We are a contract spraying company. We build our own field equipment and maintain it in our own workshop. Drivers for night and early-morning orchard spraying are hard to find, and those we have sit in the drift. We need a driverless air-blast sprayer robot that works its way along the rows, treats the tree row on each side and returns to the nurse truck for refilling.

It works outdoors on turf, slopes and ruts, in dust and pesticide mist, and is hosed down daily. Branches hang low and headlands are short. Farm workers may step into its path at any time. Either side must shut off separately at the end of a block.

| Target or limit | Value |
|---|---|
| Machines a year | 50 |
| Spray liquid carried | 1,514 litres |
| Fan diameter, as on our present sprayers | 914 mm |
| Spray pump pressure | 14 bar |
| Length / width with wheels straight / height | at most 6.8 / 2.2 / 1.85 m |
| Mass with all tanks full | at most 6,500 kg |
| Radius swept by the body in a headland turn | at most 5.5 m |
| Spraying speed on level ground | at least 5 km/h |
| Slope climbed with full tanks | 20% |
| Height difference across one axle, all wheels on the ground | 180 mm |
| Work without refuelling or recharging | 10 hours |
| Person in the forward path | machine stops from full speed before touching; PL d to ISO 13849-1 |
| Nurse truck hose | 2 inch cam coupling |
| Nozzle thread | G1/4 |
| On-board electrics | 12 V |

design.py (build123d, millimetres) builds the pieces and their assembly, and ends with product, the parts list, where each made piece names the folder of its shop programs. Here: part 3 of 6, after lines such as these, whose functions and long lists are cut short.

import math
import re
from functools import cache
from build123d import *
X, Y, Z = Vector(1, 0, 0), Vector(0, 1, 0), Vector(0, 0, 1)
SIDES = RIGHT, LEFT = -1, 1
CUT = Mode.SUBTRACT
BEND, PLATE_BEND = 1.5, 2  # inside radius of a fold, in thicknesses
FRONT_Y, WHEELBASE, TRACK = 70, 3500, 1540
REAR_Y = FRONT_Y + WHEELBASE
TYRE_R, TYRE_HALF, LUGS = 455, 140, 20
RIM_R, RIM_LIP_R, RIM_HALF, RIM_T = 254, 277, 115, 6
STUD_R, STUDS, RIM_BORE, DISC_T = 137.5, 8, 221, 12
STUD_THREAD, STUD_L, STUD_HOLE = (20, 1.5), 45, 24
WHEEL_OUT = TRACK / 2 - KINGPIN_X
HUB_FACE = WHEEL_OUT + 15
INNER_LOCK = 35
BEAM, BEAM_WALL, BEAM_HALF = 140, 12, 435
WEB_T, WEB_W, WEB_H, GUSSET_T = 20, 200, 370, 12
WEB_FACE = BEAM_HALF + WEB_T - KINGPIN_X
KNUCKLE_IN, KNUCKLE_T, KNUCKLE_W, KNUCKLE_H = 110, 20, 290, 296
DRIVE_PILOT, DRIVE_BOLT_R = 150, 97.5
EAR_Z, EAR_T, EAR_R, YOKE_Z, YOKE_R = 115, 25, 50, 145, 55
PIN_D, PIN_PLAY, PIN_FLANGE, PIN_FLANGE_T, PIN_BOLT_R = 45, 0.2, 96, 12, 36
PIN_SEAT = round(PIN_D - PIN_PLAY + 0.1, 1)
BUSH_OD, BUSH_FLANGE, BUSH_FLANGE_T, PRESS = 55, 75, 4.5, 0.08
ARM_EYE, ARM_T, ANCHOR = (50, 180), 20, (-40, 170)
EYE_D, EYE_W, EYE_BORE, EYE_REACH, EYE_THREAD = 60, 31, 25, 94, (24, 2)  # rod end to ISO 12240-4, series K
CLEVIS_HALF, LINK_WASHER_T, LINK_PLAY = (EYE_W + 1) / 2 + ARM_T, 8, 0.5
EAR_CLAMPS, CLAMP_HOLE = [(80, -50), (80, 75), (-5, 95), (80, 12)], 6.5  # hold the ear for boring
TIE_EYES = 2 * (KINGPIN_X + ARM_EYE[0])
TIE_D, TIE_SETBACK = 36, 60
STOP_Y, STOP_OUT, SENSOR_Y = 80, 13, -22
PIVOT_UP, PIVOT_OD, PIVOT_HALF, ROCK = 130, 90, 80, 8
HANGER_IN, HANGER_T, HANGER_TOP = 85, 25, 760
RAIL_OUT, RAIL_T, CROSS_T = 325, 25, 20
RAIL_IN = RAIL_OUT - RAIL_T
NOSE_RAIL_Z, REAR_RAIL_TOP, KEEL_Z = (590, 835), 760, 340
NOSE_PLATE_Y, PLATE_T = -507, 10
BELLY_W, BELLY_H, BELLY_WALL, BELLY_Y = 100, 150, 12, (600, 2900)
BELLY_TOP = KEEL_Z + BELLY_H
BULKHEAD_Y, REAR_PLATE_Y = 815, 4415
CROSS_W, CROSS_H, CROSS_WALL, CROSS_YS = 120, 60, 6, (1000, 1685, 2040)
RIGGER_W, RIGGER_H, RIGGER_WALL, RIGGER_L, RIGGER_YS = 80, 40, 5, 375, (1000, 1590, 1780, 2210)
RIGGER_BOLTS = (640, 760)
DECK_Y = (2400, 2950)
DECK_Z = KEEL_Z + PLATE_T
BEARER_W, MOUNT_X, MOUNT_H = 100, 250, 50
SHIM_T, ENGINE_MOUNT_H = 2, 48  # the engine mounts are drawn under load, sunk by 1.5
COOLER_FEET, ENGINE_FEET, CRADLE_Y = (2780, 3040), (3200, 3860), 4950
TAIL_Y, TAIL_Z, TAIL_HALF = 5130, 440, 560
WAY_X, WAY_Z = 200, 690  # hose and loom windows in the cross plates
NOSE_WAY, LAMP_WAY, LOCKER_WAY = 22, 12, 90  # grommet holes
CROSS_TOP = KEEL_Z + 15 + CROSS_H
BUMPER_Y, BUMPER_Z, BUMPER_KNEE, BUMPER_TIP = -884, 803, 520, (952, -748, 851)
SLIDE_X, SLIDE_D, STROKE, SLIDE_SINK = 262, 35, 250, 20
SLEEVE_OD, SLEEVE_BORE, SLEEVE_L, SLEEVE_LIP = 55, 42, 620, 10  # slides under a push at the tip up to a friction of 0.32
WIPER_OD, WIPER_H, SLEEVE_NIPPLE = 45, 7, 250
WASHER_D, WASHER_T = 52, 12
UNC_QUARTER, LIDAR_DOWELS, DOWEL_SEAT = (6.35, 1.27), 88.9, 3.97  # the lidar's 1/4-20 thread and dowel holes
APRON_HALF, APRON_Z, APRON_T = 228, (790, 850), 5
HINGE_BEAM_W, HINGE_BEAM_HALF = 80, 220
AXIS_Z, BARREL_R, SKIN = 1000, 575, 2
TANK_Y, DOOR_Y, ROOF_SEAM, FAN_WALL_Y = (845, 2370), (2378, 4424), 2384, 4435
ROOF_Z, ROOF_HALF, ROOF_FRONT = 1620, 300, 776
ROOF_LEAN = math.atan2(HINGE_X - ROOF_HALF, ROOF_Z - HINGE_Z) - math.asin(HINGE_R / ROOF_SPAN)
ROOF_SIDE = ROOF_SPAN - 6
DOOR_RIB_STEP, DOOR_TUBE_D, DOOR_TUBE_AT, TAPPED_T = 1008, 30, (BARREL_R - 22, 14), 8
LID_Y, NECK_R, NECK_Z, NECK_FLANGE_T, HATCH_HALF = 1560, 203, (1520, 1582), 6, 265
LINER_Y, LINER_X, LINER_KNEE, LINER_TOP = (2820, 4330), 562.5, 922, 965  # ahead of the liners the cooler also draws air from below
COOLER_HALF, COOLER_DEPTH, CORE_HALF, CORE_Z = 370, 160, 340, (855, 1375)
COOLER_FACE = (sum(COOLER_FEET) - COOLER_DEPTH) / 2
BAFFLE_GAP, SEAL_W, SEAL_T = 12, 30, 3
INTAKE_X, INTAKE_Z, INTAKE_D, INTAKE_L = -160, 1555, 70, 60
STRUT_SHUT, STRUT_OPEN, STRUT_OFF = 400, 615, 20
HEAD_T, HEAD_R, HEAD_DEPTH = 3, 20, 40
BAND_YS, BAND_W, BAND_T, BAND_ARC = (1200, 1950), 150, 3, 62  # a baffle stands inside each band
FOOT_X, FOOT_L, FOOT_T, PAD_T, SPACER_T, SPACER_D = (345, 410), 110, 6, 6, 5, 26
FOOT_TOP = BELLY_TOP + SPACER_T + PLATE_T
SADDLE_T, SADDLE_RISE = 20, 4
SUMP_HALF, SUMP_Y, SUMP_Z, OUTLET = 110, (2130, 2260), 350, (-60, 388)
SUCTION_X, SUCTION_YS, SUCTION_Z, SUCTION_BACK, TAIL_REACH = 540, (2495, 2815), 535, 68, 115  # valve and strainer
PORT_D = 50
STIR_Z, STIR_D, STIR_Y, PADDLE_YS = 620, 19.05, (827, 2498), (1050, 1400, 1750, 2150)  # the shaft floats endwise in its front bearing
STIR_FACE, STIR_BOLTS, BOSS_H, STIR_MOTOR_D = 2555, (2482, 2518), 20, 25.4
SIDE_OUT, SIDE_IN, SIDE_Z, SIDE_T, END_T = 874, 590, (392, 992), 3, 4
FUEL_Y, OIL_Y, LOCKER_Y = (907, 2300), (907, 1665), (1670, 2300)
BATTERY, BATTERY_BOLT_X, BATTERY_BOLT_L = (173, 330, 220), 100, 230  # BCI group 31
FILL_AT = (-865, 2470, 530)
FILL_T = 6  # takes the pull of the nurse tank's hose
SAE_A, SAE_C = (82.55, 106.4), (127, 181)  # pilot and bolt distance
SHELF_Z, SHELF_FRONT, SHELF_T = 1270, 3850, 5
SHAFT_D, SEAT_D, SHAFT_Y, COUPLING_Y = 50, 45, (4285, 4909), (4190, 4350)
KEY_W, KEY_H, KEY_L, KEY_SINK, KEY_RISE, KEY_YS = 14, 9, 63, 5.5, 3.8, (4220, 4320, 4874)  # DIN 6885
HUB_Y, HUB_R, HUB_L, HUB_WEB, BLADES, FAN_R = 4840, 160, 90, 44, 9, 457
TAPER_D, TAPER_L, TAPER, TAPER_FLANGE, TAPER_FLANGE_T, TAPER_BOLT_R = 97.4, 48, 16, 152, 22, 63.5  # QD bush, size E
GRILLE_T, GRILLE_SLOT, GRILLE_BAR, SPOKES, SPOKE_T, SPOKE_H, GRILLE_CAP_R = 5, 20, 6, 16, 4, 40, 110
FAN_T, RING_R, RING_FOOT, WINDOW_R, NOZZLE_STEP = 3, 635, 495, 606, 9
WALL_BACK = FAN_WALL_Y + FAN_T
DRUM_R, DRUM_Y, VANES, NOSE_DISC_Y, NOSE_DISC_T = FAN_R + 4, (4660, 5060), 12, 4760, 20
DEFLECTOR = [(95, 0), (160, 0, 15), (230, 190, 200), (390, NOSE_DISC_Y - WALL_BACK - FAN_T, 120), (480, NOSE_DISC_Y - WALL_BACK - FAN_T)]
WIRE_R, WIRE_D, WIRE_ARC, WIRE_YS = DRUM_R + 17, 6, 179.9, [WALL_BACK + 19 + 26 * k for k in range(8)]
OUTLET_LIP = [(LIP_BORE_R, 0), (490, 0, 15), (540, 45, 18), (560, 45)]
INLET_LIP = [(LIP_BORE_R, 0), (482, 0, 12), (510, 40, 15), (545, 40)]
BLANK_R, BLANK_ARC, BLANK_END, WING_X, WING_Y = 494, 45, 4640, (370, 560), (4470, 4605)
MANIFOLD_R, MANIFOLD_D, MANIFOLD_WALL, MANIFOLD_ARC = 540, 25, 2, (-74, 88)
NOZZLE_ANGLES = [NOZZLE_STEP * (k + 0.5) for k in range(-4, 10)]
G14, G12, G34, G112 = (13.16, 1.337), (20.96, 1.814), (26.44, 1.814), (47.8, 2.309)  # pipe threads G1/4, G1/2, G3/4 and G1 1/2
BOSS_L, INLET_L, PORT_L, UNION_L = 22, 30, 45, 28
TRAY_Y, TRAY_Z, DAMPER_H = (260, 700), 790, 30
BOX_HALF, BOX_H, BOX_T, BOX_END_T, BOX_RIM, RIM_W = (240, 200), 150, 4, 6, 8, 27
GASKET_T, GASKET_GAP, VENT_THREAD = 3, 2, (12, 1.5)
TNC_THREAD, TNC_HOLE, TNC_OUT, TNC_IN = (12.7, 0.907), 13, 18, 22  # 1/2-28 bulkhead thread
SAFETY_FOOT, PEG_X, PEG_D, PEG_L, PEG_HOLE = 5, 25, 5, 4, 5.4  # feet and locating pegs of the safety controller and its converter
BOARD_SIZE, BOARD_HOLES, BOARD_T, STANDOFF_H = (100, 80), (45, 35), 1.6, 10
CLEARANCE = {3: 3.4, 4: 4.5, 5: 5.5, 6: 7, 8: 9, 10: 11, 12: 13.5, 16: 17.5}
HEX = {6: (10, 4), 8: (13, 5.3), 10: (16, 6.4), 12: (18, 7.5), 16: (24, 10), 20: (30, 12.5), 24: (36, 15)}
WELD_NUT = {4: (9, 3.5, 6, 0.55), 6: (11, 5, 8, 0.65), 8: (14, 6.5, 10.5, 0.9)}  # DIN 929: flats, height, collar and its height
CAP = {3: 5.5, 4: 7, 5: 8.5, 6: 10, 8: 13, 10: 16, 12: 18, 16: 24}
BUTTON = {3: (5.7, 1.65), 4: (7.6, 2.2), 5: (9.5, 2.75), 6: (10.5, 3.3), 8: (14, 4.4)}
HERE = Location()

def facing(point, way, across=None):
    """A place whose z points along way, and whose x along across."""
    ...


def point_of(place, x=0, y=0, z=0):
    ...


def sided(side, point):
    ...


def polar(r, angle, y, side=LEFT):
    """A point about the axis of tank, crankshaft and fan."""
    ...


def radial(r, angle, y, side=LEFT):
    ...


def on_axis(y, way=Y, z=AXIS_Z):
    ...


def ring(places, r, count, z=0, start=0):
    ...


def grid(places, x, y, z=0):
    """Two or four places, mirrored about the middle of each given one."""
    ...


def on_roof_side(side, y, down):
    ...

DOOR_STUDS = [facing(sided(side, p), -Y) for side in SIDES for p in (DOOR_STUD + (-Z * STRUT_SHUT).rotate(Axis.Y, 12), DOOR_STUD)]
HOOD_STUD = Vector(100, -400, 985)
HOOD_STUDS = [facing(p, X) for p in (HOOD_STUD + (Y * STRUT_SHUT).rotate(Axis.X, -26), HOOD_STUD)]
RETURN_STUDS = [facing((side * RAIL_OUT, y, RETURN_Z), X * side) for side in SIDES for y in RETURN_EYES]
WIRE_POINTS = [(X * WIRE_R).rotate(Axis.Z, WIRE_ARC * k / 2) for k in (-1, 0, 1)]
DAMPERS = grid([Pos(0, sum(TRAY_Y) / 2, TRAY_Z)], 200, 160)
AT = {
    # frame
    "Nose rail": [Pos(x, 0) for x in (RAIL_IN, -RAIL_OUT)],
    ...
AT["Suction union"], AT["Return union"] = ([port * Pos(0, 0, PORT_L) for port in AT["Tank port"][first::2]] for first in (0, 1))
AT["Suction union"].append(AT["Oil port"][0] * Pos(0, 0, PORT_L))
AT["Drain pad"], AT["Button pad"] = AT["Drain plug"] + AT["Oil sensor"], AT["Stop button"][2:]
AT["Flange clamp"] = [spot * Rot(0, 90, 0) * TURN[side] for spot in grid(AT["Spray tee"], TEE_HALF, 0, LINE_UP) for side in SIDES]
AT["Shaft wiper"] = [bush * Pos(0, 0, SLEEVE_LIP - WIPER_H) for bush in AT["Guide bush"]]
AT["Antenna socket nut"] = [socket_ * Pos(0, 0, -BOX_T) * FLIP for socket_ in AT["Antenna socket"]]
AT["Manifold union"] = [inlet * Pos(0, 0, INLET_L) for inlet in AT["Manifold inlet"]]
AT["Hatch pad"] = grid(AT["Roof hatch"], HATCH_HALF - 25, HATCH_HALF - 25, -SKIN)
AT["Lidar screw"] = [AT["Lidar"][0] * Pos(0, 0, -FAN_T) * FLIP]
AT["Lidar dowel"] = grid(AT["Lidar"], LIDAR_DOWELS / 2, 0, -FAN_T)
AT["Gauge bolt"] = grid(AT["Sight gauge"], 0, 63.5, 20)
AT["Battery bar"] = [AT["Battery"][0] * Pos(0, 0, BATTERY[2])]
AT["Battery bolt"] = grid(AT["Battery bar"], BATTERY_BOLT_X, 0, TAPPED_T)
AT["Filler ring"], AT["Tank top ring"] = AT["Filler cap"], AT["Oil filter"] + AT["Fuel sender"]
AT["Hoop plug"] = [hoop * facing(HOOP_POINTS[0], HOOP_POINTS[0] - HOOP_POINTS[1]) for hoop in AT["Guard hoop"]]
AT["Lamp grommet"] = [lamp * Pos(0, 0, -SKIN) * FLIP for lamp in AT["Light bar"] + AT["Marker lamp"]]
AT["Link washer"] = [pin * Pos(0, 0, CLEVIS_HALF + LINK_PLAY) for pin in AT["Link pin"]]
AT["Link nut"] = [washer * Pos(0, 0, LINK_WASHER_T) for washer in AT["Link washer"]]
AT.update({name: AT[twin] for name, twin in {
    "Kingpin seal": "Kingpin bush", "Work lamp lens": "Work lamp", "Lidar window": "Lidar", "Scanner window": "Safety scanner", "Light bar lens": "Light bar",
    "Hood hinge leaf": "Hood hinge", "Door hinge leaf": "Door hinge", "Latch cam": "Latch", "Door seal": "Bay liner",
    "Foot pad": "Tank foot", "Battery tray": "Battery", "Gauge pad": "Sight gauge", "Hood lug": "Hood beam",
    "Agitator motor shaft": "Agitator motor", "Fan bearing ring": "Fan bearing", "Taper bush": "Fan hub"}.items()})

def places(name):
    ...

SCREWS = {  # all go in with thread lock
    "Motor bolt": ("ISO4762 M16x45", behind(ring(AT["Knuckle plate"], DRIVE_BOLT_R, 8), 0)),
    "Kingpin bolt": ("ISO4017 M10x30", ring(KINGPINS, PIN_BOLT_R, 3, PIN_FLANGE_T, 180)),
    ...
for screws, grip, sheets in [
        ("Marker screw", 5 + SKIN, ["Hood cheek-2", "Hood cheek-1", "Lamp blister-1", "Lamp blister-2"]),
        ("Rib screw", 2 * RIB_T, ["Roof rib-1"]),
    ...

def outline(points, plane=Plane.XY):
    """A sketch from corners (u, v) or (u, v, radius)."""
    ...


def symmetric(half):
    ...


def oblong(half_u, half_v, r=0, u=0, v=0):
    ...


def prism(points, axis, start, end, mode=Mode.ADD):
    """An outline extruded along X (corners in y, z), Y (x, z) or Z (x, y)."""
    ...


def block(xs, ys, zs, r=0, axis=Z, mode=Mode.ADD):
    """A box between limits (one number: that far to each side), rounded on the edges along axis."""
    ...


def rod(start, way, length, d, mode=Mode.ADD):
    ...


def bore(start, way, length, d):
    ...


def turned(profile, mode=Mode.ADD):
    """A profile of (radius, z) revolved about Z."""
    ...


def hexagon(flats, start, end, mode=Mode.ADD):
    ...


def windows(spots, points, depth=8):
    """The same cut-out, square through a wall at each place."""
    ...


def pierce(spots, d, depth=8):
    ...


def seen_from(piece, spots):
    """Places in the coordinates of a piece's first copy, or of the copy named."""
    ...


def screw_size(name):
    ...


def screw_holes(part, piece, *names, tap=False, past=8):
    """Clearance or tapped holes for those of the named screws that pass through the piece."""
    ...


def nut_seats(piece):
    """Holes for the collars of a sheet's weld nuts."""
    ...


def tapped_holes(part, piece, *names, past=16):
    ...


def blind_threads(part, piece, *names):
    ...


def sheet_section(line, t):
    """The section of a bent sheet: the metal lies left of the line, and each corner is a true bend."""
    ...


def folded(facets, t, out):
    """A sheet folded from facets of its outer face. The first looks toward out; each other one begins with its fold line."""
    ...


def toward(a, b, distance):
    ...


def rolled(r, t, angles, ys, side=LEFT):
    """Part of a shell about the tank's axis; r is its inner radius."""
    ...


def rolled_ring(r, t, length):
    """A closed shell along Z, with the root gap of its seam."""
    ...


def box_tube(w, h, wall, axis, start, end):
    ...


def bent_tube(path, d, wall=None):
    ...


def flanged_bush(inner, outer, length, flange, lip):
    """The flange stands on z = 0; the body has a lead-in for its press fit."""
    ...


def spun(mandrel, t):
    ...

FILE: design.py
# ---------------------------------------------------------------- wheels (bought)

def mirrored_in_z(half):
    return half + [(p[0], -p[1], *p[2:]) for p in reversed(half)]


def make_tyre():
    casing = [(RIM_R, RIM_HALF), (RIM_LIP_R + 2, RIM_HALF), (300, 134, 30), (345, TYRE_HALF + 1, 150), (386, 135), (389, 130), (420, 119), (431, 74)]
    air = [(RIM_R - 1, RIM_HALF - 22), (285, RIM_HALF - 18), (345, TYRE_HALF - 12, 60), (408, 98, 40)]
    with BuildPart() as lug:
        prism([(-35, 145), (13, 145), (30, 100), (67, 62), (33, 36), (-17, 88)], X, 380, TYRE_R)
        prism([(390, 0), (390, 122), (404, TYRE_HALF - 2), (TYRE_R - 12, TYRE_HALF - 4), (TYRE_R - 5, 94), (TYRE_R - 5, 0)], Y, -80, 80, Mode.INTERSECT)
    with BuildPart() as stud:
        prism([(-5, 56), (40, 12), (7, -16), (-40, 29)], X, 415, TYRE_R + 5)
        Cylinder(TYRE_R, 2 * TYRE_HALF, rotation=(0, 0, 180), mode=Mode.INTERSECT)
    row = [lug.part.rotate(Axis.Z, -6), stud.part.rotate(Axis.Z, 4.5)]
    rows = row + [knob.mirror(Plane.XY).rotate(Axis.Z, 180 / LUGS) for knob in row]
    with BuildPart() as part:
        turned(mirrored_in_z(casing))
        add([knob.rotate(Axis.Z, 360 * k / LUGS) for knob in rows for k in range(LUGS)])
        turned(mirrored_in_z(air), CUT)
    return part.part


def make_rim():
    outside = [(RIM_LIP_R, RIM_HALF + RIM_T), (RIM_LIP_R, RIM_HALF), (RIM_R, RIM_HALF), (RIM_R, 84), (243, 76), (243, 58), (232, 48)]
    inside = [(232 - RIM_T, 51, 6), (243 - RIM_T, 61, 4), (243 - RIM_T, 79, 6), (RIM_R - RIM_T, 87, 4), (RIM_R - RIM_T, RIM_HALF + RIM_T, 10)]
    disc = HUB_FACE - WHEEL_OUT
    with BuildPart() as part:
        turned(mirrored_in_z(inside + outside))
        rod(Z * disc, Z, DISC_T, 2 * 229)
        bore(Z * disc, Z, DISC_T, RIM_BORE)
        pierce(ring([HERE], STUD_R, STUDS, disc), STUD_HOLE, DISC_T)
    return part.part


def make_wheel_hub():
    nose = WHEEL_OUT + 128
    with BuildPart() as part:
        turned([(50.05, HUB_FACE - 20), (160, HUB_FACE - 20), (160, HUB_FACE), (RIM_BORE / 2 - 0.1, HUB_FACE), (RIM_BORE / 2 - 0.1, HUB_FACE + 16), (102, HUB_FACE + 22),
                (102, nose - 8, 6), (72, nose - 8), (66, nose), (0, nose), (0, nose - 40), (50.05, nose - 40)])
        for stud in ring([HERE], STUD_R, STUDS, HUB_FACE):
            rod(stud.position, Z, STUD_L, STUD_THREAD[0])
        for cover_bolt in ring([HERE], 86, 12, nose - 8):
            rod(cover_bolt.position, Z, 6, 13)
        hexagon(22, nose, nose + 6)
    return part.part


# ---------------------------------------------------------------- frame

def make_nose_rail():
    low, top = NOSE_RAIL_Z
    with BuildPart() as part:
        prism([(-590, low, 20), (FRONT_Y + 260, low, 80), (BELLY_Y[0] - 40, KEEL_Z, 40), (BULKHEAD_Y, KEEL_Z), (BULKHEAD_Y, top), (NOSE_PLATE_Y - 12, top, 10),
               (NOSE_PLATE_Y - 12, 750, 20), (-590, 685, 20)], X, 0, RAIL_T)
        pierce(seen_from("Nose rail", RETURN_STUDS[2:3]), 8, RAIL_T)
        screw_holes(part, "Nose rail", "Edge arm bolt")
        tapped_holes(part, "Nose rail", "Switch screw", "Valve block bolt")
        tapped_holes(part, "Nose rail-2", "Earth bolt")
        blind_threads(part, "Nose rail", "Horn screw")
    return part.part


def rear_rail():
    seat, grip = TYRE_R + BEAM / 2, TYRE_R + 25
    saddle = [(-130, seat + 15, 20), (-BEAM / 2 - 25, grip), (-BEAM / 2, grip), (-BEAM / 2, seat, 2 * BEAM_WALL)]
    prism([(DECK_Y[0], KEEL_Z), (DECK_Y[1] + 30, KEEL_Z, 60), (REAR_Y - 340, seat + 15, 100), *[(REAR_Y + p[0], *p[1:]) for p in symmetric(saddle)],
           (REAR_Y + 340, seat + 15, 100), (REAR_Y + 560, TAIL_Z - 50, 60), (TAIL_Y, TAIL_Z - 45), (TAIL_Y, BELLY_TOP), (REAR_PLATE_Y, BELLY_TOP),
           (REAR_PLATE_Y, REAR_RAIL_TOP), (DECK_Y[0] + 130, REAR_RAIL_TOP, 30), (DECK_Y[0], 600, 30)], X, 0, RAIL_T)


def make_left_rear_rail():
    with BuildPart() as part:
        rear_rail()
        pierce([facing((0, y, SUCTION_Z), X) for y in SUCTION_YS], 80, RAIL_T)
        tapped_holes(part, "Left rear rail", "Liner screw", "Valve block bolt")
    return part.part


def make_right_rear_rail():
    with BuildPart() as part:
        rear_rail()
        tapped_holes(part, "Right rear rail", "Liner screw", "Spray line bolt", "Rear module screw")
    return part.part


def make_belly_rail():
    with BuildPart() as part:
        box_tube(BELLY_W, BELLY_H, BELLY_WALL, Y, *BELLY_Y)
        tapped_holes(part, "Belly rail", "Tank bolt")
    return part.part


def make_cross_tube():
    with BuildPart() as part:
        box_tube(CROSS_W, CROSS_H, CROSS_WALL, X, -RAIL_OUT, RAIL_OUT)
        tapped_holes(part, "Cross tube", "Hose clamp screw")
    return part.part


def make_tail_bar():
    with BuildPart() as part:
        box_tube(CROSS_H, CROSS_W, CROSS_WALL, X, -TAIL_HALF, TAIL_HALF)
        tapped_holes(part, "Tail bar", "Stop button screw")
    return part.part


def make_skid_plate():
    with BuildPart() as part:
        block(RAIL_IN, (BULKHEAD_Y + 40, DECK_Y[0] - 20), (CROSS_TOP - CROSS_H - PLATE_T, CROSS_TOP - CROSS_H), 20)
        pierce([Pos(side * WAY_X, y, KEEL_Z + 10) for side in SIDES for y in (1340, 1950)], 60)
        block(SUMP_HALF + 30, (SUMP_Y[0] - 15, DECK_Y[1]), (KEEL_Z, CROSS_TOP), 20, mode=CUT)
    return part.part


def make_outrigger():
    with BuildPart() as part:
        box_tube(RIGGER_W, RIGGER_H, RIGGER_WALL, X, 0, RIGGER_L)
        screw_holes(part, "Outrigger", "Side tank bolt")
        pierce([Pos(x - RAIL_OUT - BELLY_W, 0, -RIGGER_H / 2) for x in RIGGER_BOLTS], 20)  # way for the screw and its key
    return part.part


def make_suction_bracket():
    root, foot = RAIL_OUT + BELLY_W - SUCTION_X, KEEL_Z + 2 * BELLY_WALL - SUCTION_Z
    with BuildPart() as part:
        prism([(root, foot), (root + 30, foot, 10), (55, -40, 20), (55, 82, 10), (-55, 82, 10), (root, BELLY_TOP - 2 * BELLY_WALL - SUCTION_Z)], Y, -SUCTION_BACK - PLATE_T, -SUCTION_BACK)
        tapped_holes(part, "Suction bracket", "Strainer bolt")
    return part.part


def make_nose_plate():
    with BuildPart() as part:
        block(RAIL_IN, (NOSE_PLATE_Y, NOSE_PLATE_Y + PLATE_T), (555, APRON_Z[1] + 4), 8, Y)
        pierce([facing((side * SLIDE_X, NOSE_PLATE_Y, BUMPER_Z), Y) for side in SIDES], SLEEVE_OD + 0.4, PLATE_T)
        pierce(AT["Nose grommet"], NOSE_WAY, PLATE_T)
        screw_holes(part, None, "Lamp screw")
        tapped_holes(part, None, "Lidar bracket screw")
    return part.part


def make_sleeve_stay():
    with BuildPart() as part:
        block((SLIDE_X - 38, RAIL_IN), PLATE_T / 2, 38, 5, Y)
        pierce([facing(X * SLIDE_X, Y)], SLEEVE_OD + 0.4)
    return part.part


def make_hinge_beam():
    with BuildPart() as part:
        box_tube(HINGE_BEAM_W, APRON_Z[1] - APRON_Z[0], CROSS_WALL, X, -HINGE_BEAM_HALF, HINGE_BEAM_HALF)
        tapped_holes(part, "Hinge beam", "Apron screw")
    return part.part


def make_axle_hanger():
    low, top = (z - TYRE_R - PIVOT_UP for z in (NOSE_RAIL_Z[0] + 10, HANGER_TOP))
    with BuildPart() as part:
        prism(symmetric([(45, -62, 40), (150, low, 40), (RAIL_IN, low), (RAIL_IN, top)]), Z, -HANGER_T, 0)
        bore((0, 0, 0), -Z, HANGER_T, PIN_D)  # drilled in line after welding
        pierce(grid([Pos(0, WAY_Z - TYRE_R - PIVOT_UP)], WAY_X, 0), 80, HANGER_T)
        tapped_holes(part, "Axle hanger", "Pivot bolt")
    return part.part


def make_strut_post():
    _, y, z = HOOD_STUDS[0].position
    face = FRONT_Y - HANGER_IN - HANGER_T
    with BuildPart() as part:
        prism([(face, HANGER_TOP - 60), (face, HANGER_TOP), (face + HANGER_T, HANGER_TOP), (face + HANGER_T, z + 22, 15), (y - 25, z + 22, 15), (y - 25, HANGER_TOP - 60, 8)],
              X, HOOD_STUD.X - PLATE_T, HOOD_STUD.X)
        pierce(HOOD_STUDS[:1], 8, PLATE_T)
    return part.part


def make_bulkhead():
    with BuildPart() as part:
        prism(symmetric([(RAIL_OUT, KEEL_Z + 20), (RAIL_OUT, BELLY_TOP), (RAIL_OUT + BELLY_W - 20, BELLY_TOP), (440, 700, 30), (432, NOSE_RAIL_Z[1] - 10, 10)]),
              Y, BULKHEAD_Y, BULKHEAD_Y + CROSS_T)
        block(90, (BULKHEAD_Y, BULKHEAD_Y + CROSS_T), (STIR_Z - 70, 1000), 40, Y, CUT)
        for side in SIDES:
            block((side * 150, side * 295), (BULKHEAD_Y, BULKHEAD_Y + CROSS_T), (400, 505), 20, Y, CUT)
        tapped_holes(part, None, "Skirt screw")
    return part.part


def make_pump_deck():
    with BuildPart() as part:
        block(RAIL_IN, DECK_Y, (KEEL_Z, DECK_Z))
        pierce([Pos(side * WAY_X, 2680, KEEL_Z) for side in SIDES], 60, PLATE_T)
        tapped_holes(part, None, "Spray pump bolt")
    return part.part

def make_electronics_tray():
    with BuildPart() as part:
        block(RAIL_IN, TRAY_Y, (TRAY_Z - PLATE_T, TRAY_Z))
        pierce(DAMPERS, 8, PLATE_T)
        windows(grid([Pos(0, TRAY_Y[0], TRAY_Z)], RAIL_IN, 0), oblong(RAIL_IN - SLIDE_X + WASHER_D / 2 + 8, 48, 10), 2 * PLATE_T)  # room for the bumper shafts
    return part.part


def make_bearer():
    with BuildPart() as part:
        block(RAIL_IN, BEARER_W / 2, (-CROSS_T, 0))
        pierce(grid([HERE], MOUNT_X, 0), 12, CROSS_T)
    return part.part


def make_rear_plate():
    with BuildPart() as part:
        prism(symmetric([(RAIL_OUT + 15, BELLY_TOP), (522, 780, 60), (522, 1020, 200), (442, 1275, 20), (300, 1300, 30)]), Y, REAR_PLATE_Y, FAN_WALL_Y)
        pierce([on_axis(FAN_WALL_Y)], SHAFT_D + 20, CROSS_T)
        pierce(DOOR_STUDS[::2], 8, CROSS_T)
        tapped_holes(part, None, "Fan wall bolt", "Bearing bolt", "Shelf bolt", "Spray line bolt", "Door switch screw")
    return part.part


# ---------------------------------------------------------------- axles

def make_axle_beam():
    with BuildPart() as part:
        box_tube(BEAM, BEAM, BEAM_WALL, X, -BEAM_HALF, BEAM_HALF)
    return part.part


def make_yoke_web():
    with BuildPart() as part:
        block((-WEB_T, 0), WEB_W / 2, WEB_H / 2, 12, X)
        bore((0, 0, -30), -X, WEB_T, 25)  # vents the beam
        tapped_holes(part, "Yoke web-2", "Steering stop bolt", "Sensor screw")
    return part.part


def make_yoke_plate():
    with BuildPart() as part:
        prism([(WEB_FACE, 5 - WEB_W / 2), (YOKE_R, -YOKE_R + 4, YOKE_R - 3), (YOKE_R, YOKE_R - 4, YOKE_R - 3), (WEB_FACE, WEB_W / 2 - 5)], Z, -EAR_T, 0)
        bore((0, 0, 0), -Z, EAR_T, PIN_SEAT)
        chamfer(part.edges().filter_by(GeomType.CIRCLE).group_by(Axis.Z)[-1].sort_by(SortBy.RADIUS)[0], 1)
        tapped_holes(part, "Yoke plate", "Kingpin bolt")
    return part.part


def make_knuckle_plate():
    with BuildPart() as part:
        block(KNUCKLE_H / 2, KNUCKLE_W / 2, (0, KNUCKLE_T), 40)
        bore((0, 0, 0), Z, KNUCKLE_T, DRIVE_PILOT)
        chamfer(part.edges().filter_by(GeomType.CIRCLE).group_by(Axis.Z)[-1].sort_by(SortBy.RADIUS)[-1], 1)
        screw_holes(part, "Knuckle plate", "Motor bolt")
    return part.part


def make_knuckle_ear():
    # the heel lies flat on the stop bolt half a degree past full lock
    heel = [Vector(WEB_FACE + STOP_OUT + HEX[16][1], STOP_Y + step).rotate(Axis.Z, -INNER_LOCK - 0.5) for step in (22, -20)]
    with BuildPart() as part:
        with BuildSketch():
            Circle(EAR_R)
            add(outline([(-15, 3 - EAR_R), (KNUCKLE_IN, -85), (KNUCKLE_IN, 110), *[(p.X, p.Y, 6) for p in heel], (1 - EAR_R, 5)]))
        extrude(amount=EAR_T)
        bore((0, 0, 0), Z, EAR_T, BUSH_OD)
        pierce([Pos(*spot) for spot in EAR_CLAMPS], CLAMP_HOLE, EAR_T)
    return part.part


def make_steering_arm():
    x, y = ARM_EYE
    with BuildPart() as part:
        prism([(KNUCKLE_IN, 74), (KNUCKLE_IN, KNUCKLE_W / 2), (x + 20, y + 32, 30), (x - 32, y + 32, 30), (x - 30, y - 20, 30), (x + 10, 74, 10)], Z, -ARM_T / 2, ARM_T / 2)
        pierce([Pos(x, y)], EYE_BORE, ARM_T)
    return part.part


def make_cylinder_lug():
    with BuildPart() as part:
        prism(symmetric([(60, BEAM / 2 - ANCHOR[1]), (28, 32, 28)]), Z, -ARM_T / 2, ARM_T / 2)
        pierce([HERE], EYE_BORE, ARM_T)
    return part.part


def make_web_gusset():
    with BuildPart() as part:
        prism([(0, 8), (0, 110), (-12, 110), (-90, 12), (-90, 0), (-8, 0)], Y, -GUSSET_T / 2, GUSSET_T / 2)
    return part.part


def make_rocking_stop():  # meets the nose rail at full rocking
    with BuildPart() as part:
        block((RAIL_OUT - 65, RAIL_OUT - 5), 40, (0, WEB_T), 4)
    return part.part


def make_pivot_saddle():
    with BuildPart() as part:
        prism(symmetric([(140, BEAM / 2 - PIVOT_UP), (140, BEAM / 2 - PIVOT_UP + 15), (68, 0)]), Y, 0, WEB_T)
        bore((0, 0, 0), Y, WEB_T, PIVOT_OD)
    return part.part


def flanged_pin(length):
    r = (PIN_D - PIN_PLAY) / 2
    return [(0, -length), (r - 1, -length), (r, 3 - length), (r, 0), (PIN_FLANGE / 2, 0), (PIN_FLANGE / 2, PIN_FLANGE_T - 1), (PIN_FLANGE / 2 - 1, PIN_FLANGE_T), (0, PIN_FLANGE_T)]


def sleeve(inner, outer, start, end, edge=1):
    r, big = inner / 2, outer / 2
    return [(r + edge, start), (big, start), (big, end), (r + edge, end), (r, end - edge), (r, start + edge)]


def bush_housing(seat, outer, start, end, depth):
    r = seat / 2
    profile = sleeve(seat, outer, start, end)
    return profile[:5] + [(r, end - depth), (r - 2, end - depth - 2), (r - 2, start + depth + 2), (r, start + depth)] + profile[5:]


def taper_r(z):
    return (TAPER_D - (TAPER_L - z) / TAPER) / 2


def wiper_bush():
    bush, floor = flanged_bush(SLIDE_D + 0.6, SLEEVE_BORE, 35, SLEEVE_OD - 3, SLEEVE_LIP), SLEEVE_LIP - WIPER_H
    return bush[:6] + [(WIPER_OD / 2, SLEEVE_LIP), (WIPER_OD / 2, floor), (bush[-1][0], floor), bush[-1]]


KINGPIN_L, PIVOT_PIN_L, GREASE_AT = YOKE_Z + EAR_T - EAR_Z, 2 * (HANGER_IN + HANGER_T) + 3, -42
PROFILES = {  # turned pieces, as (radius, z)
    "Kingpin": flanged_pin(KINGPIN_L),
    "Pivot pin": flanged_pin(PIVOT_PIN_L),
    "Kingpin bush": flanged_bush(PIN_D, BUSH_OD, EAR_T, BUSH_FLANGE, BUSH_FLANGE_T),
    "Pivot bush": flanged_bush(PIN_D, BUSH_OD, 50, BUSH_FLANGE, BUSH_FLANGE_T),
    "Guide bush": wiper_bush(),
    "Pivot boss": bush_housing(BUSH_OD, PIVOT_OD, -PIVOT_HALF, PIVOT_HALF, 53),
    "Guide sleeve": bush_housing(SLEEVE_BORE, SLEEVE_OD, 0, SLEEVE_L, 38),
    "Agitator coupling": sleeve(STIR_D + 0.15, 40, -35, 35)[:2] + sleeve(STIR_MOTOR_D + 0.15, 40, -35, 35)[2:5]
    + [(STIR_MOTOR_D / 2 + 0.075, 0), (STIR_D / 2 + 0.075, 0), (STIR_D / 2 + 0.075, -34)],
    "Link pin": [(r, z - CLEVIS_HALF) for r, z in ((0, -9), (19, -9), (20, -8), (20, 0), (EYE_BORE / 2 - 0.05, 0))]
    + [(r, z + CLEVIS_HALF) for r, z in ((EYE_BORE / 2 - 0.05, 0), (12, LINK_PLAY), (10, LINK_PLAY), (10, 35), (8.25, 37), (0, 37))],
    "Tank port": [(19, -HEAD_T), (PORT_D / 2 - 0.1, -HEAD_T), (PORT_D / 2 - 0.1, 0), (32, 0), (32, 5), (G112[0] / 2, 5), (G112[0] / 2, PORT_L - 2), (22, PORT_L), (19, PORT_L)],
    "Manifold inlet": [(8, -3), (10.3, -3), (10.3, 0), (G34[0] / 2, 0), (G34[0] / 2, INLET_L - 1.5), (11.7, INLET_L), (8, INLET_L)],
    "Agitator boss": [(18, -HEAD_T), (PORT_D / 2 - 0.1, -HEAD_T), (PORT_D / 2 - 0.1, 0), (36, 0), (36, 5), (29, 5), (29, BOSS_H), (18, BOSS_H)],
    "Nozzle boss": [(3, -3), (5, -3), (5, 0), (10, 0), (10, BOSS_L), (G14[0] / 2, BOSS_L), (G14[0] / 2, BOSS_L - 10), (5.9, BOSS_L - 10), (5.9, 7), (3, 7)],
    "Manifold cap": [(0, -3), (10.3, -3), (10.3, 0), (MANIFOLD_D / 2 - 0.5, 0), (MANIFOLD_D / 2 - 0.5, 5), (11, 6), (0, 6)],
    "Fan hub": [(taper_r(0) + 1, 0), (HUB_R, 0), (HUB_R, HUB_L), (HUB_R - 32, HUB_L), (HUB_R - 38, HUB_WEB), (taper_r(HUB_WEB), HUB_WEB), (taper_r(1), 1)],
    "Fan shaft": [(0, 0), (SHAFT_D / 2 - 1, 0), (SHAFT_D / 2, 2), (SHAFT_D / 2, HUB_Y - SHAFT_Y[0]), (SEAT_D / 2 - 0.02, HUB_Y - SHAFT_Y[0]),
                  (SEAT_D / 2 - 0.02, SHAFT_Y[1] - SHAFT_Y[0] - 1), (SEAT_D / 2 - 1, SHAFT_Y[1] - SHAFT_Y[0]), (0, SHAFT_Y[1] - SHAFT_Y[0])],
}


def turned_piece(name):
    with BuildPart() as part:
        turned(PROFILES[name])
    return part.part


def make_kingpin():
    with BuildPart() as part:
        turned(PROFILES["Kingpin"])
        bore(Z * PIN_FLANGE_T, -Z, 10, 8)
        turned([(0, PIN_FLANGE_T), (3.4, PIN_FLANGE_T), (3.4, GREASE_AT), (0, GREASE_AT - 2)], CUT)
        bore(Z * (GREASE_AT + 3), Y, PIN_D, 4)
        screw_holes(part, "Kingpin", "Kingpin bolt")
    return part.part


def make_pivot_pin():
    with BuildPart() as part:
        turned(PROFILES["Pivot pin"])
        screw_holes(part, "Pivot pin", "Pivot bolt")
    return part.part


def make_kingpin_bush():
    return turned_piece("Kingpin bush")


def make_pivot_bush():
    return turned_piece("Pivot bush")


def make_pivot_boss():
    with BuildPart() as part:
        turned(PROFILES["Pivot boss"])
        pierce(seen_from("Pivot boss", AT["Grease nipple"][8:9]), 8, 25)
    return part.part


def make_link_pin():
    return turned_piece("Link pin")


def make_guide_sleeve():  # packed with grease between its wipers
    with BuildPart() as part:
        turned(PROFILES["Guide sleeve"])
        pierce(seen_from("Guide sleeve", AT["Grease nipple"][9:10]), 8, 15)
    return part.part


def make_guide_bush():
    return turned_piece("Guide bush")


def make_tank_port():
    return turned_piece("Tank port")


make_oil_port = make_tank_port


def make_agitator_boss():
    return turned_piece("Agitator boss")


def make_nozzle_boss():
    return turned_piece("Nozzle boss")


def make_manifold_inlet():
    return turned_piece("Manifold inlet")


def make_manifold_cap():
    return turned_piece("Manifold cap")


def make_tie_rod():
    length = TIE_EYES - 2 * TIE_SETBACK
    with BuildPart() as part:
        rod((0, 0, 0), Z, length, TIE_D)
        bore((0, 0, 0), Z, 42, 24)
        bore(Z * length, -Z, 42, 24)
    return part.part


def make_end_washer():
    with BuildPart() as part:
        rod((0, 0, 0), Z, WASHER_T, WASHER_D)
        pierce([HERE], CLEARANCE[12], WASHER_T)
    return part.part


# ---------------------------------------------------------------- spray tank

def make_baffle():
    inner = BARREL_R - SKIN
    with BuildPart() as part:
        rod((0, 0, 0), Z, HEAD_T, 2 * inner - 0.3)
        pierce([HERE], 500)
        pierce([Pos(0, STIR_Z - AXIS_Z)], 80)
        pierce(grid([HERE], 0, inner), 160)
    return part.part


def make_tank_neck():  # 406 mm manway
    with BuildPart() as part:
        rolled_ring(NECK_R, SKIN, NECK_Z[1] - NECK_Z[0])
    return part.part


def make_neck_flange():
    with BuildPart() as part:
        rod((0, 0, 0), Z, NECK_FLANGE_T, 2 * NECK_R + 60)
        pierce([HERE], 2 * NECK_R - 6)
        tapped_holes(part, "Neck flange", "Lid screw")
    return part.part


def make_tank_band():
    with BuildPart() as part:
        rolled(BARREL_R, BAND_T, (-90 - BAND_ARC, -90 + BAND_ARC), (-BAND_W / 2, BAND_W / 2))
    return part.part


def make_head_stiffener():
    with BuildPart() as part:
        prism([(0, -520), (20, -520), (70, -400), (70, 400), (20, 520), (0, 520)], X, -FOOT_T / 2, FOOT_T / 2)
    return part.part


def make_tank_leg():
    with BuildPart() as part:
        block(FOOT_X, PLATE_T / 2, (FOOT_TOP, FOOT_TOP + 130))
        pierce([on_axis(0)], 2 * (BARREL_R + BAND_T))
    return part.part


def make_foot_spacer():
    with BuildPart() as part:
        rod((0, 0, 0), Z, SPACER_T, SPACER_D)
        pierce([HERE], CLEARANCE[12])
    return part.part


def make_tank_foot():
    with BuildPart() as part:
        block(FOOT_X, FOOT_L / 2, (FOOT_TOP - PLATE_T, FOOT_TOP), 6)
        screw_holes(part, "Tank foot", "Tank bolt")
    return part.part


def make_foot_pad():  # drawn free; the bolts squeeze it down to the spacers
    with BuildPart() as part:
        block((FOOT_X[0] + 5, FOOT_X[1] - 10), FOOT_L / 2, (BELLY_TOP, BELLY_TOP + PAD_T), 5)
        pierce(seen_from("Foot pad", AT["Foot spacer"][:2]), SPACER_D)
    return part.part


def make_agitator_shaft():
    with BuildPart() as part:
        rod((0, 0, 0), Z, STIR_Y[1] - STIR_Y[0], STIR_D)
        tapped_holes(part, "Agitator shaft", "Paddle screw")
        pierce(seen_from("Agitator shaft", places("Cross bolt")), 6.2, 50)
    return part.part


def make_agitator_coupling():
    with BuildPart() as part:
        turned(PROFILES["Agitator coupling"])
        pierce(seen_from("Agitator coupling", places("Cross bolt")), 6.2, 50)
    return part.part


def make_paddle_saddle():
    with BuildPart() as part:
        block(16, SADDLE_T / 2, (-12, 0))
        pierce([facing(-Z * (SADDLE_RISE + STIR_D / 2), Y)], STIR_D + 0.1, SADDLE_T)
        pierce([HERE], CLEARANCE[6])
    return part.part


def make_paddle(hand):
    middle = [Vector(60, -25 * hand), Vector(25, 25 * hand), Vector(-60, 25 * hand), Vector(-25, -25 * hand)]
    blades = []
    for a, b in (middle[:2], middle[2:]):
        tips = [Vector(math.copysign(150, a.X), p.Y) for p in (b, a)]
        blades.append([a, b] + [a + (tip - a).rotate(Axis((0, 0, 0), (b - a) * hand), 40) for tip in tips])
    with BuildPart() as part:
        folded([middle] + blades, FAN_T, -Z)
        screw_holes(part, "Left paddle", "Paddle screw")
    return part.part


def make_left_paddle():
    return make_paddle(LEFT)


def make_right_paddle():
    return make_paddle(RIGHT)


def make_agitator_bracket():
    with BuildPart() as part:
        prism(sheet_section(symmetric([(135, TANK_Y[1]), (135, STIR_FACE)]), PLATE_T), Z, STIR_Z - 60, STIR_Z + 60)
        pierce(AT["Agitator motor"], SAE_A[0] + 1.5, 2 * PLATE_T)  # lets the motor line up on the shaft
        tapped_holes(part, None, "Agitator motor bolt")
    return part.part


def make_tank_pad():
    with BuildPart() as part:
        block(90, RIGGER_W / 2 - 5, (0, SIDE_Z[0] - KEEL_Z - RIGGER_H), 8)
        tapped_holes(part, "Tank pad", "Side tank bolt")
    return part.part


def make_fill_bracket():
    x, y = FILL_AT[0], LOCKER_Y[1]
    with BuildPart() as part:
        folded([[(x, y, 560), (x, y, 835), (x, y + 170, 835), (x, y + 170, 700), (x, y + 235, 600), (x, y + 235, 465), (x, y + 100, 465)],
                [(x, y, 580), (x, y, 835), (x + 65, y, 835), (x + 65, y, 580)]], FILL_T, -X)
        pierce(AT["Fill valve"], 70)
        screw_holes(part, None, "Fill bracket screw", "Fill valve screw")
    return part.part


# ---------------------------------------------------------------- engine bay

def make_bay_liner():
    half = (LINER_Y[1] - LINER_Y[0]) / 2
    with BuildPart() as part:
        prism(sheet_section([(RAIL_OUT + SIDE_T, 700), (RAIL_OUT + SIDE_T, REAR_RAIL_TOP + 5), (LINER_X, LINER_KNEE), (LINER_X, LINER_TOP)], SIDE_T), Y, -half, half)
        screw_holes(part, "Bay liner", "Liner screw")
    return part.part


def bay_section(gap, start, end, mode=Mode.ADD):
    """The inside of roof, doors and liners, less a gap."""
    inset, slope = SKIN + gap, math.atan2(LINER_KNEE - REAR_RAIL_TOP - 5, LINER_X - RAIL_OUT - SIDE_T)
    low, high = (point_of(on_roof_side(LEFT, 0, down), z=-inset) for down in (ROOF_SIDE + 20, inset * math.tan(math.pi / 4 - ROOF_LEAN / 2)))
    wall, foot = LINER_X - SIDE_T - gap, RAIL_OUT + SIDE_T - (SIDE_T + gap) / math.sin(slope)
    knee, notch = LINER_KNEE + (SIDE_T + gap) * math.tan(slope / 2), DOOR_TUBE_D / 2 + 7 + gap
    with BuildPart(mode=Mode.PRIVATE) as section:
        rod((0, start, AXIS_Z), Y, end - start, 2 * (BARREL_R - inset))
        prism(symmetric([(low.X, low.Z), (high.X, high.Z, 5)]), Y, start, end)
        prism(symmetric([(foot, REAR_RAIL_TOP + 5), (wall, knee, 10), (wall, LINER_TOP), (BARREL_R - gap, LINER_TOP + 20), (BARREL_R - gap, ROOF_Z)]), Y, start, end, Mode.INTERSECT)
        windows([facing(polar(*DOOR_TUBE_AT, start, side), Y, sided(side, (4, 0, 3))) for side in SIDES], oblong(notch + 40, notch, notch - 1, 40))
    add(section.part, mode=mode)


def make_cooler_baffle():  # parts the cooler's cold side from the engine's hot one
    ys = COOLER_FACE - SIDE_T, COOLER_FACE
    with BuildPart() as part:
        bay_section(BAFFLE_GAP, *ys)
        block(CORE_HALF, ys, CORE_Z, 10, Y, CUT)
        windows(grid([facing((0, COOLER_FACE, REAR_RAIL_TOP), Y)], MOUNT_X, 0), oblong(37, MOUNT_H + 17, 2))
        pierce(AT["Baffle grommet"], LOCKER_WAY)
        pierce(AT["Intake spigot"], INTAKE_D - 2 * SKIN)
        screw_holes(part, None, "Baffle screw")
    return part.part


def make_baffle_seal():
    with BuildPart() as part:
        bay_section(1, COOLER_FACE, COOLER_FACE + SEAL_T)
        bay_section(SEAL_W, COOLER_FACE, COOLER_FACE + SEAL_T, CUT)
        pierce(AT["Intake spigot"], INTAKE_D + 16)
    return part.part


def make_intake_spigot():
    with BuildPart() as part:
        rod((0, 0, 0), Z, INTAKE_L, INTAKE_D)
        bore((0, 0, 0), Z, INTAKE_L, INTAKE_D - 2 * SKIN)
    return part.part


def make_engine_shim():  # exchanged to bring the crankshaft in line with the fan
    with BuildPart() as part:
        block(40, 45, (0, SHIM_T), 15)
        block(CLEARANCE[12] / 2, (-CLEARANCE[12] / 2, 60), (0, SHIM_T), 6, mode=CUT)
    return part.part


def make_shelf_gusset():
    with BuildPart() as part:
        prism([(-12, 0), (-300, 0), (-300, -12), (-12, -100), (0, -100), (0, -12)], X, -SHELF_T / 2, SHELF_T / 2)
    return part.part


def make_bay_shelf():
    w, back, top = RAIL_IN + 20, REAR_PLATE_Y, SHELF_Z
    facets = [[(-w, SHELF_FRONT, top), (w, SHELF_FRONT, top), (w, back, top), (-w, back, top)],
              [(20 - w, back, top), (w - 20, back, top), (w - 20, back, top - 110), (20 - w, back, top - 110)]]
    facets += [[(side * w, SHELF_FRONT, top), (side * w, back - 20, top), (side * w, back - 20, top - 60), (side * w, SHELF_FRONT, top - 60)] for side in SIDES]
    with BuildPart() as part:
        folded(facets, SHELF_T, Z)
        screw_holes(part, None, "Shelf bolt")
        nut_seats("Bay shelf")
    return part.part


# ---------------------------------------------------------------- fan head

def make_deflector():
    with BuildPart() as part:
        spun(DEFLECTOR, FAN_T)
    return part.part


def make_bearing_disc():
    with BuildPart() as part:
        rod((0, 0, 0), Z, NOSE_DISC_T, 2 * HUB_R - 40)
        pierce([HERE], SHAFT_D + 20, NOSE_DISC_T)
        tapped_holes(part, "Bearing disc", "Bearing bolt")
    return part.part


def make_vane():
    a, b = (Vector(r, NOSE_DISC_Y - FAN_T - depth) for r, depth, _ in DEFLECTOR[1:3])
    lift = Z.cross((b - a).normalized()) * FAN_T
    root = [(p.Y, p.X) for p in (toward(a, b, 20) + lift, toward(a, b, 130) + lift)]
    with BuildPart() as part:
        prism([*root, (DRUM_Y[0] - 45, DRUM_R - 20, 60), (WALL_BACK + FAN_T, DRUM_R - 20), (WALL_BACK + FAN_T, WIRE_R),
               (DRUM_Y[0] - 8, WIRE_R, 5), (DRUM_Y[0] - 8, DRUM_R), (NOSE_DISC_Y + 50, DRUM_R), (NOSE_DISC_Y + 30, HUB_R + 30, 15)], X, -FAN_T / 2, FAN_T / 2)
        pierce([facing((0, y, WIRE_R), X) for y in WIRE_YS], WIRE_D + 0.1)
    return part.part


def make_fan_drum():
    with BuildPart() as part:
        rolled_ring(DRUM_R, FAN_T, DRUM_Y[1] - DRUM_Y[0])
    return part.part


def make_guard_wire():  # half rings over the air outlet: 20 mm gaps, 170 mm from the blades
    with BuildPart() as part:
        bent_tube(Wire([Edge.make_three_point_arc(*WIRE_POINTS)]), WIRE_D)
    return part.part


def make_outlet_lip():
    with BuildPart() as part:
        spun(OUTLET_LIP, FAN_T)
    return part.part


def make_inlet_lip():
    with BuildPart() as part:
        spun(INLET_LIP, FAN_T)
        nut_seats("Inlet lip")
    return part.part


def make_outlet_blank():  # shuts the bottom of the outlet; its wings keep the air off the ground
    left = [polar(BLANK_R, -90 + BLANK_ARC * k / 2, 0) for k in range(3)]
    half = [(WING_X[1], left[2].Z)] + [(round(p.X, 6), p.Z) for p in reversed(left)]
    with BuildPart() as part:
        prism(sheet_section(symmetric(half), FAN_T), Y, WALL_BACK, BLANK_END)
        prism(symmetric([(WING_X[0], WALL_BACK), (WING_X[0], WING_Y[0], 8), (WING_X[1], WING_Y[0], 20), (WING_X[1], WING_Y[1], 20), (WING_X[0], WING_Y[1], 8), (WING_X[0], BLANK_END)]),
              Z, 0, AXIS_Z, Mode.INTERSECT)
    return part.part


def make_fan_grille():  # 20 mm slots, 160 mm from the blades
    with BuildPart() as part:
        with BuildSketch():
            for r in range(490, GRILLE_CAP_R, -GRILLE_SLOT - GRILLE_BAR):
                half = 180 / SPOKES - math.degrees((GRILLE_SLOT / 2 + SPOKE_T + 1) / r)
                SlotArc(Edge.make_three_point_arc(*[(X * r).rotate(Axis.Z, k * half) for k in (-1, 0, 1)]), GRILLE_SLOT)
        slots = extrude(amount=GRILLE_T, mode=Mode.PRIVATE)
        rod((0, 0, 0), Z, GRILLE_T, 2 * INLET_LIP[-1][0])
        with PolarLocations(0, SPOKES):
            add(slots, mode=CUT)
        screw_holes(part, "Fan grille", "Grille screw")
    return part.part


def make_grille_rib():
    root, tip = GRILLE_CAP_R - 40, INLET_LIP[-1][0] - 8
    with BuildPart() as part:
        prism([(root, 0), (tip, 0), (tip, 12, 5), (300, SPOKE_H), (root, SPOKE_H)], Y, -SPOKE_T / 2, SPOKE_T / 2)
    return part.part


def make_grille_cap():  # ties the ribs together
    with BuildPart() as part:
        rod((0, 0, 0), Z, SPOKE_T, 2 * GRILLE_CAP_R)
    return part.part


def make_drum_cradle():
    with BuildPart() as part:
        prism(sheet_section([(CRADLE_Y - 30, BELLY_TOP), (CRADLE_Y + 48, BELLY_TOP), (CRADLE_Y + 48, BELLY_TOP + 125)], FOOT_T), X, -MOUNT_X - 30, MOUNT_X + 30)
        bore((0, CRADLE_Y, AXIS_Z), Y, BEARER_W, 2 * (DRUM_R + FAN_T))
        screw_holes(part, None, "Cradle bolt")
    return part.part


def key_seats(piece, keys):
    add([spot * make_key() for spot in seen_from(piece, keys)], mode=CUT)


def make_fan_shaft():
    with BuildPart() as part:
        turned(PROFILES["Fan shaft"])
        bore(Z * (SHAFT_Y[1] - SHAFT_Y[0]), -Z, 28, 12)
        key_seats("Fan shaft", AT["Key"][1:])
    return part.part


def make_fan_hub():  # takes a set of blades matched by weight; the rotor is balanced to ISO 21940 G6.3
    with BuildPart() as part:
        turned(PROFILES["Fan hub"])
        pierce(ring([HERE], TAPER_BOLT_R, 3), 12, HUB_WEB)
        screw_holes(part, "Fan hub", "Blade bolt", tap=True, past=3)
    return part.part


def make_manifold():
    with BuildPart() as part:
        arc = Edge.make_three_point_arc(*(polar(MANIFOLD_R, angle, 0) for angle in (MANIFOLD_ARC[0], 0, MANIFOLD_ARC[1])))
        bent_tube(Wire([arc]), MANIFOLD_D, MANIFOLD_WALL)
        pierce([radial(MANIFOLD_R + MANIFOLD_D / 2, angle, 0) for angle in NOZZLE_ANGLES], 10)
    return part.part


# ---------------------------------------------------------------- electronics box

def make_box_tub():
    x, y = BOX_HALF
    with BuildPart() as part:
        prism(sheet_section([(-x, BOX_H), (-x, -BOX_T), (x, -BOX_T), (x, BOX_H)], BOX_T), Y, BOX_END_T - y, y - BOX_END_T)
        screw_holes(part, "Box tub", "Damper screw")  # the dampers are bedded in sealant
        pierce(seen_from("Box tub", AT["Antenna socket"]), TNC_HOLE)
    return part.part


def make_box_deck():  # takes the modules' screws and their heat
    with BuildPart() as part:
        block(BOX_HALF[0] - 14, BOX_HALF[1] - 20, (0, TAPPED_T), 8)
        screw_holes(part, "Box deck", "Damper screw")
        tapped_holes(part, "Box deck", "Module screw", "Safety module screw")
        pierce(seen_from("Box deck", grid(AT["Safety controller"] + AT["Boost converter"], PEG_X, 0)), PEG_HOLE, 2 * TAPPED_T)
        pierce(seen_from("Box deck", AT["Standoff"]), 3, 2 * TAPPED_T)
    return part.part


def make_box_end():
    with BuildPart() as part:
        prism(symmetric([(BOX_HALF[0], -BOX_H / 2 - BOX_T, (BEND + 1) * BOX_T), (BOX_HALF[0], BOX_H / 2)]), Z, -BOX_END_T, 0)
        pierce([HERE], VENT_THREAD[0])
        windows(seen_from("Box end", AT["Loom socket"][:2]), oblong(51, 21, 6))
        tapped_holes(part, "Box end", "Socket screw")
    return part.part


def box_frame(t, inner=-BOX_T, outer=RIM_W):
    block(BOX_HALF[0] + outer, BOX_HALF[1] + outer, (0, t), 12)
    block(BOX_HALF[0] + inner, BOX_HALF[1] + inner, (0, t), 4, mode=CUT)


def make_box_rim():
    with BuildPart() as part:
        box_frame(BOX_RIM)
        tapped_holes(part, "Box rim", "Box lid screw")
    return part.part


def make_box_gasket():  # drawn free; the lid squeezes it down to the spacer
    with BuildPart() as part:
        box_frame(GASKET_T, outer=6)
    return part.part


def make_lid_spacer():
    with BuildPart() as part:
        box_frame(GASKET_GAP, inner=7)
        screw_holes(part, "Lid spacer", "Box lid screw")
    return part.part


def make_box_lid():
    with BuildPart() as part:
        block(BOX_HALF[0] + RIM_W, BOX_HALF[1] + RIM_W, (0, FAN_T), 12)
        screw_holes(part, "Box lid", "Box lid screw")
    return part.part


def make_stop_relay_board():
    with BuildPart() as part:
        block(BOARD_SIZE[0] / 2, BOARD_SIZE[1] / 2, (0, BOARD_T))
        pierce(grid([HERE], *BOARD_HOLES), 3.2)
    return part.part


# ---------------------------------------------------------------- bought: fasteners

@cache
def standard_screw(standard, d, length):
    with BuildPart() as part:
        rod((0, 0, 0), -Z, length, d)
        if standard == "ISO4017":
            hexagon(HEX[d][0], 0, HEX[d][1])
        elif standard == "ISO4762":
            rod((0, 0, 0), Z, d, CAP[d])
            hexagon(round(1.65 * d) / 2, 0.45 * d, d, CUT)
        elif standard == "ISO7380":
            across, high = BUTTON[d]
            turned([(0, 0), (across / 2, 0), (across / 2, 0.15 * high), (0.42 * across, 0.55 * high), (0.4 * d, high), (0, high)])
            hexagon(round(1.27 * d) / 2, 0.35 * high, high, CUT)
        else:
            hexagon(d / 2, -0.39 * d, 0, CUT)
    return part.part


def make_screw(name):
    return standard_screw(SCREWS[name][0].split()[0], *screw_size(name))


def nut(d, high, collar=0):
    with BuildPart() as part:
        hexagon(HEX[d][0], 0, high)
        if collar:
            rod(Z * high, Z, collar, 0.87 * HEX[d][0])
        bore((0, 0, 0), Z, high + collar, d)
    return part.part


def make_wheel_nut():
    with BuildPart() as part:
        turned([(0, 0), (22.5, 0), (22.5, 5), (17.5, 9), (0, 9)])
        hexagon(30, 9, 27)
        bore((0, 0, 0), Z, 27, STUD_THREAD[0])
    return part.part


def make_edge_arm_nut():
    return nut(12, 10.8, 3.6)

def make_antenna_socket_nut():
    with BuildPart() as part:
        hexagon(16, 0, 3)
        bore((0, 0, 0), Z, 3, TNC_THREAD[0])
    return part.part


def make_link_nut():
    return nut(20, 18, 6)


def make_link_washer():
    with BuildPart() as part:
        turned([(10.5, 0), (22, 0), (22, LINK_WASHER_T), (10.5, LINK_WASHER_T)])
    return part.part


def make_jam_nut():
    return nut(24, 12)


def make_stop_nut():
    return nut(16, 8)


def make_keeper_nut():
    return nut(8, 6.8, 2.4)


def make_cross_nut():
    return nut(6, 5.2, 1.8)


def weld_nut(d):
    flats, high, collar, rise = WELD_NUT[d]
    with BuildPart() as part:
        hexagon(flats, 0, high - rise)
        rod((0, 0, 0), -Z, rise, collar - 0.04)
        bore(-Z * rise, Z, high, d)
    return part.part


def make_weld_nut_m4():
    return weld_nut(4)


def make_weld_nut_m6():
    return weld_nut(6)


def make_weld_nut_m8():
    return weld_nut(8)


def make_battery_bolt():
    return standard_screw("ISO4017", 8, BATTERY_BOLT_L)


def make_gauge_bolt():
    with BuildPart() as part:
        add(standard_screw("ISO4017", 10, 35))
        bore(Z * -8, -Z, 27, 4)
        bore((0, -5, -10), Y, 10, 3)
    return part.part


def make_lidar_screw():
    with BuildPart() as part:
        turned([(0, -9.5), (UNC_QUARTER[0] / 2, -9.5), (UNC_QUARTER[0] / 2, 0), (5.5, 0), (5.5, 1), (3, 3.4), (0, 3.4)])
        hexagon(4, 1, 3.4, CUT)
    return part.part


def make_lidar_dowel():
    with BuildPart() as part:
        rod((0, 0, 0), Z, 8, 4)
    return part.part


def make_key():
    with BuildPart() as part:
        with BuildSketch():
            SlotOverall(KEY_L, KEY_W)
        extrude(amount=KEY_H)
    return part.part


def make_grease_nipple():
    with BuildPart() as part:
        turned([(0, -6), (4, -6), (4, 0), (4, 5), (2.3, 7), (3.2, 10), (2, 12), (0, 12)])
        hexagon(9, 0, 4)
    return part.part


def make_strut_stud():
    with BuildPart() as part:
        rod((0, 0, 0), -Z, 8, 8)
        rod((0, 0, 0), Z, STRUT_OFF + 6.2, 11.9)
        hexagon(17, STRUT_OFF + 6.2, STRUT_OFF + 11)
    return part.part


def make_standoff():
    with BuildPart() as part:
        hexagon(5.5, 0, STANDOFF_H)
        rod((0, 0, 0), -Z, 5, 3)
        bore(Z * STANDOFF_H, -Z, 7, 3)
    return part.part


def bobbin(d, high, thread, stud):
    with BuildPart() as part:
        turned([(0, 0), (d / 2, 0), (d / 2, 3), (0.44 * d, high / 2), (d / 2, high - 3), (d / 2, high), (0, high)])
        rod((0, 0, 0), -Z, stud, thread)
        bore(Z * high, -Z, stud, thread)
    return part.part


def make_rubber_mount():
    return bobbin(75, MOUNT_H, 12, 19)


def make_front_engine_mount():  # its steel cap hooks under the base's rim, which limits the travel
    with BuildPart() as part:
        add(bobbin(75, ENGINE_MOUNT_H, 12, 19))
        turned([(30, 12), (45, 12), (45, ENGINE_MOUNT_H, 8), (30, ENGINE_MOUNT_H)])
    return part.part


make_rear_engine_mount = make_front_engine_mount


def make_box_damper():
    return bobbin(30, DAMPER_H, 8, 11)
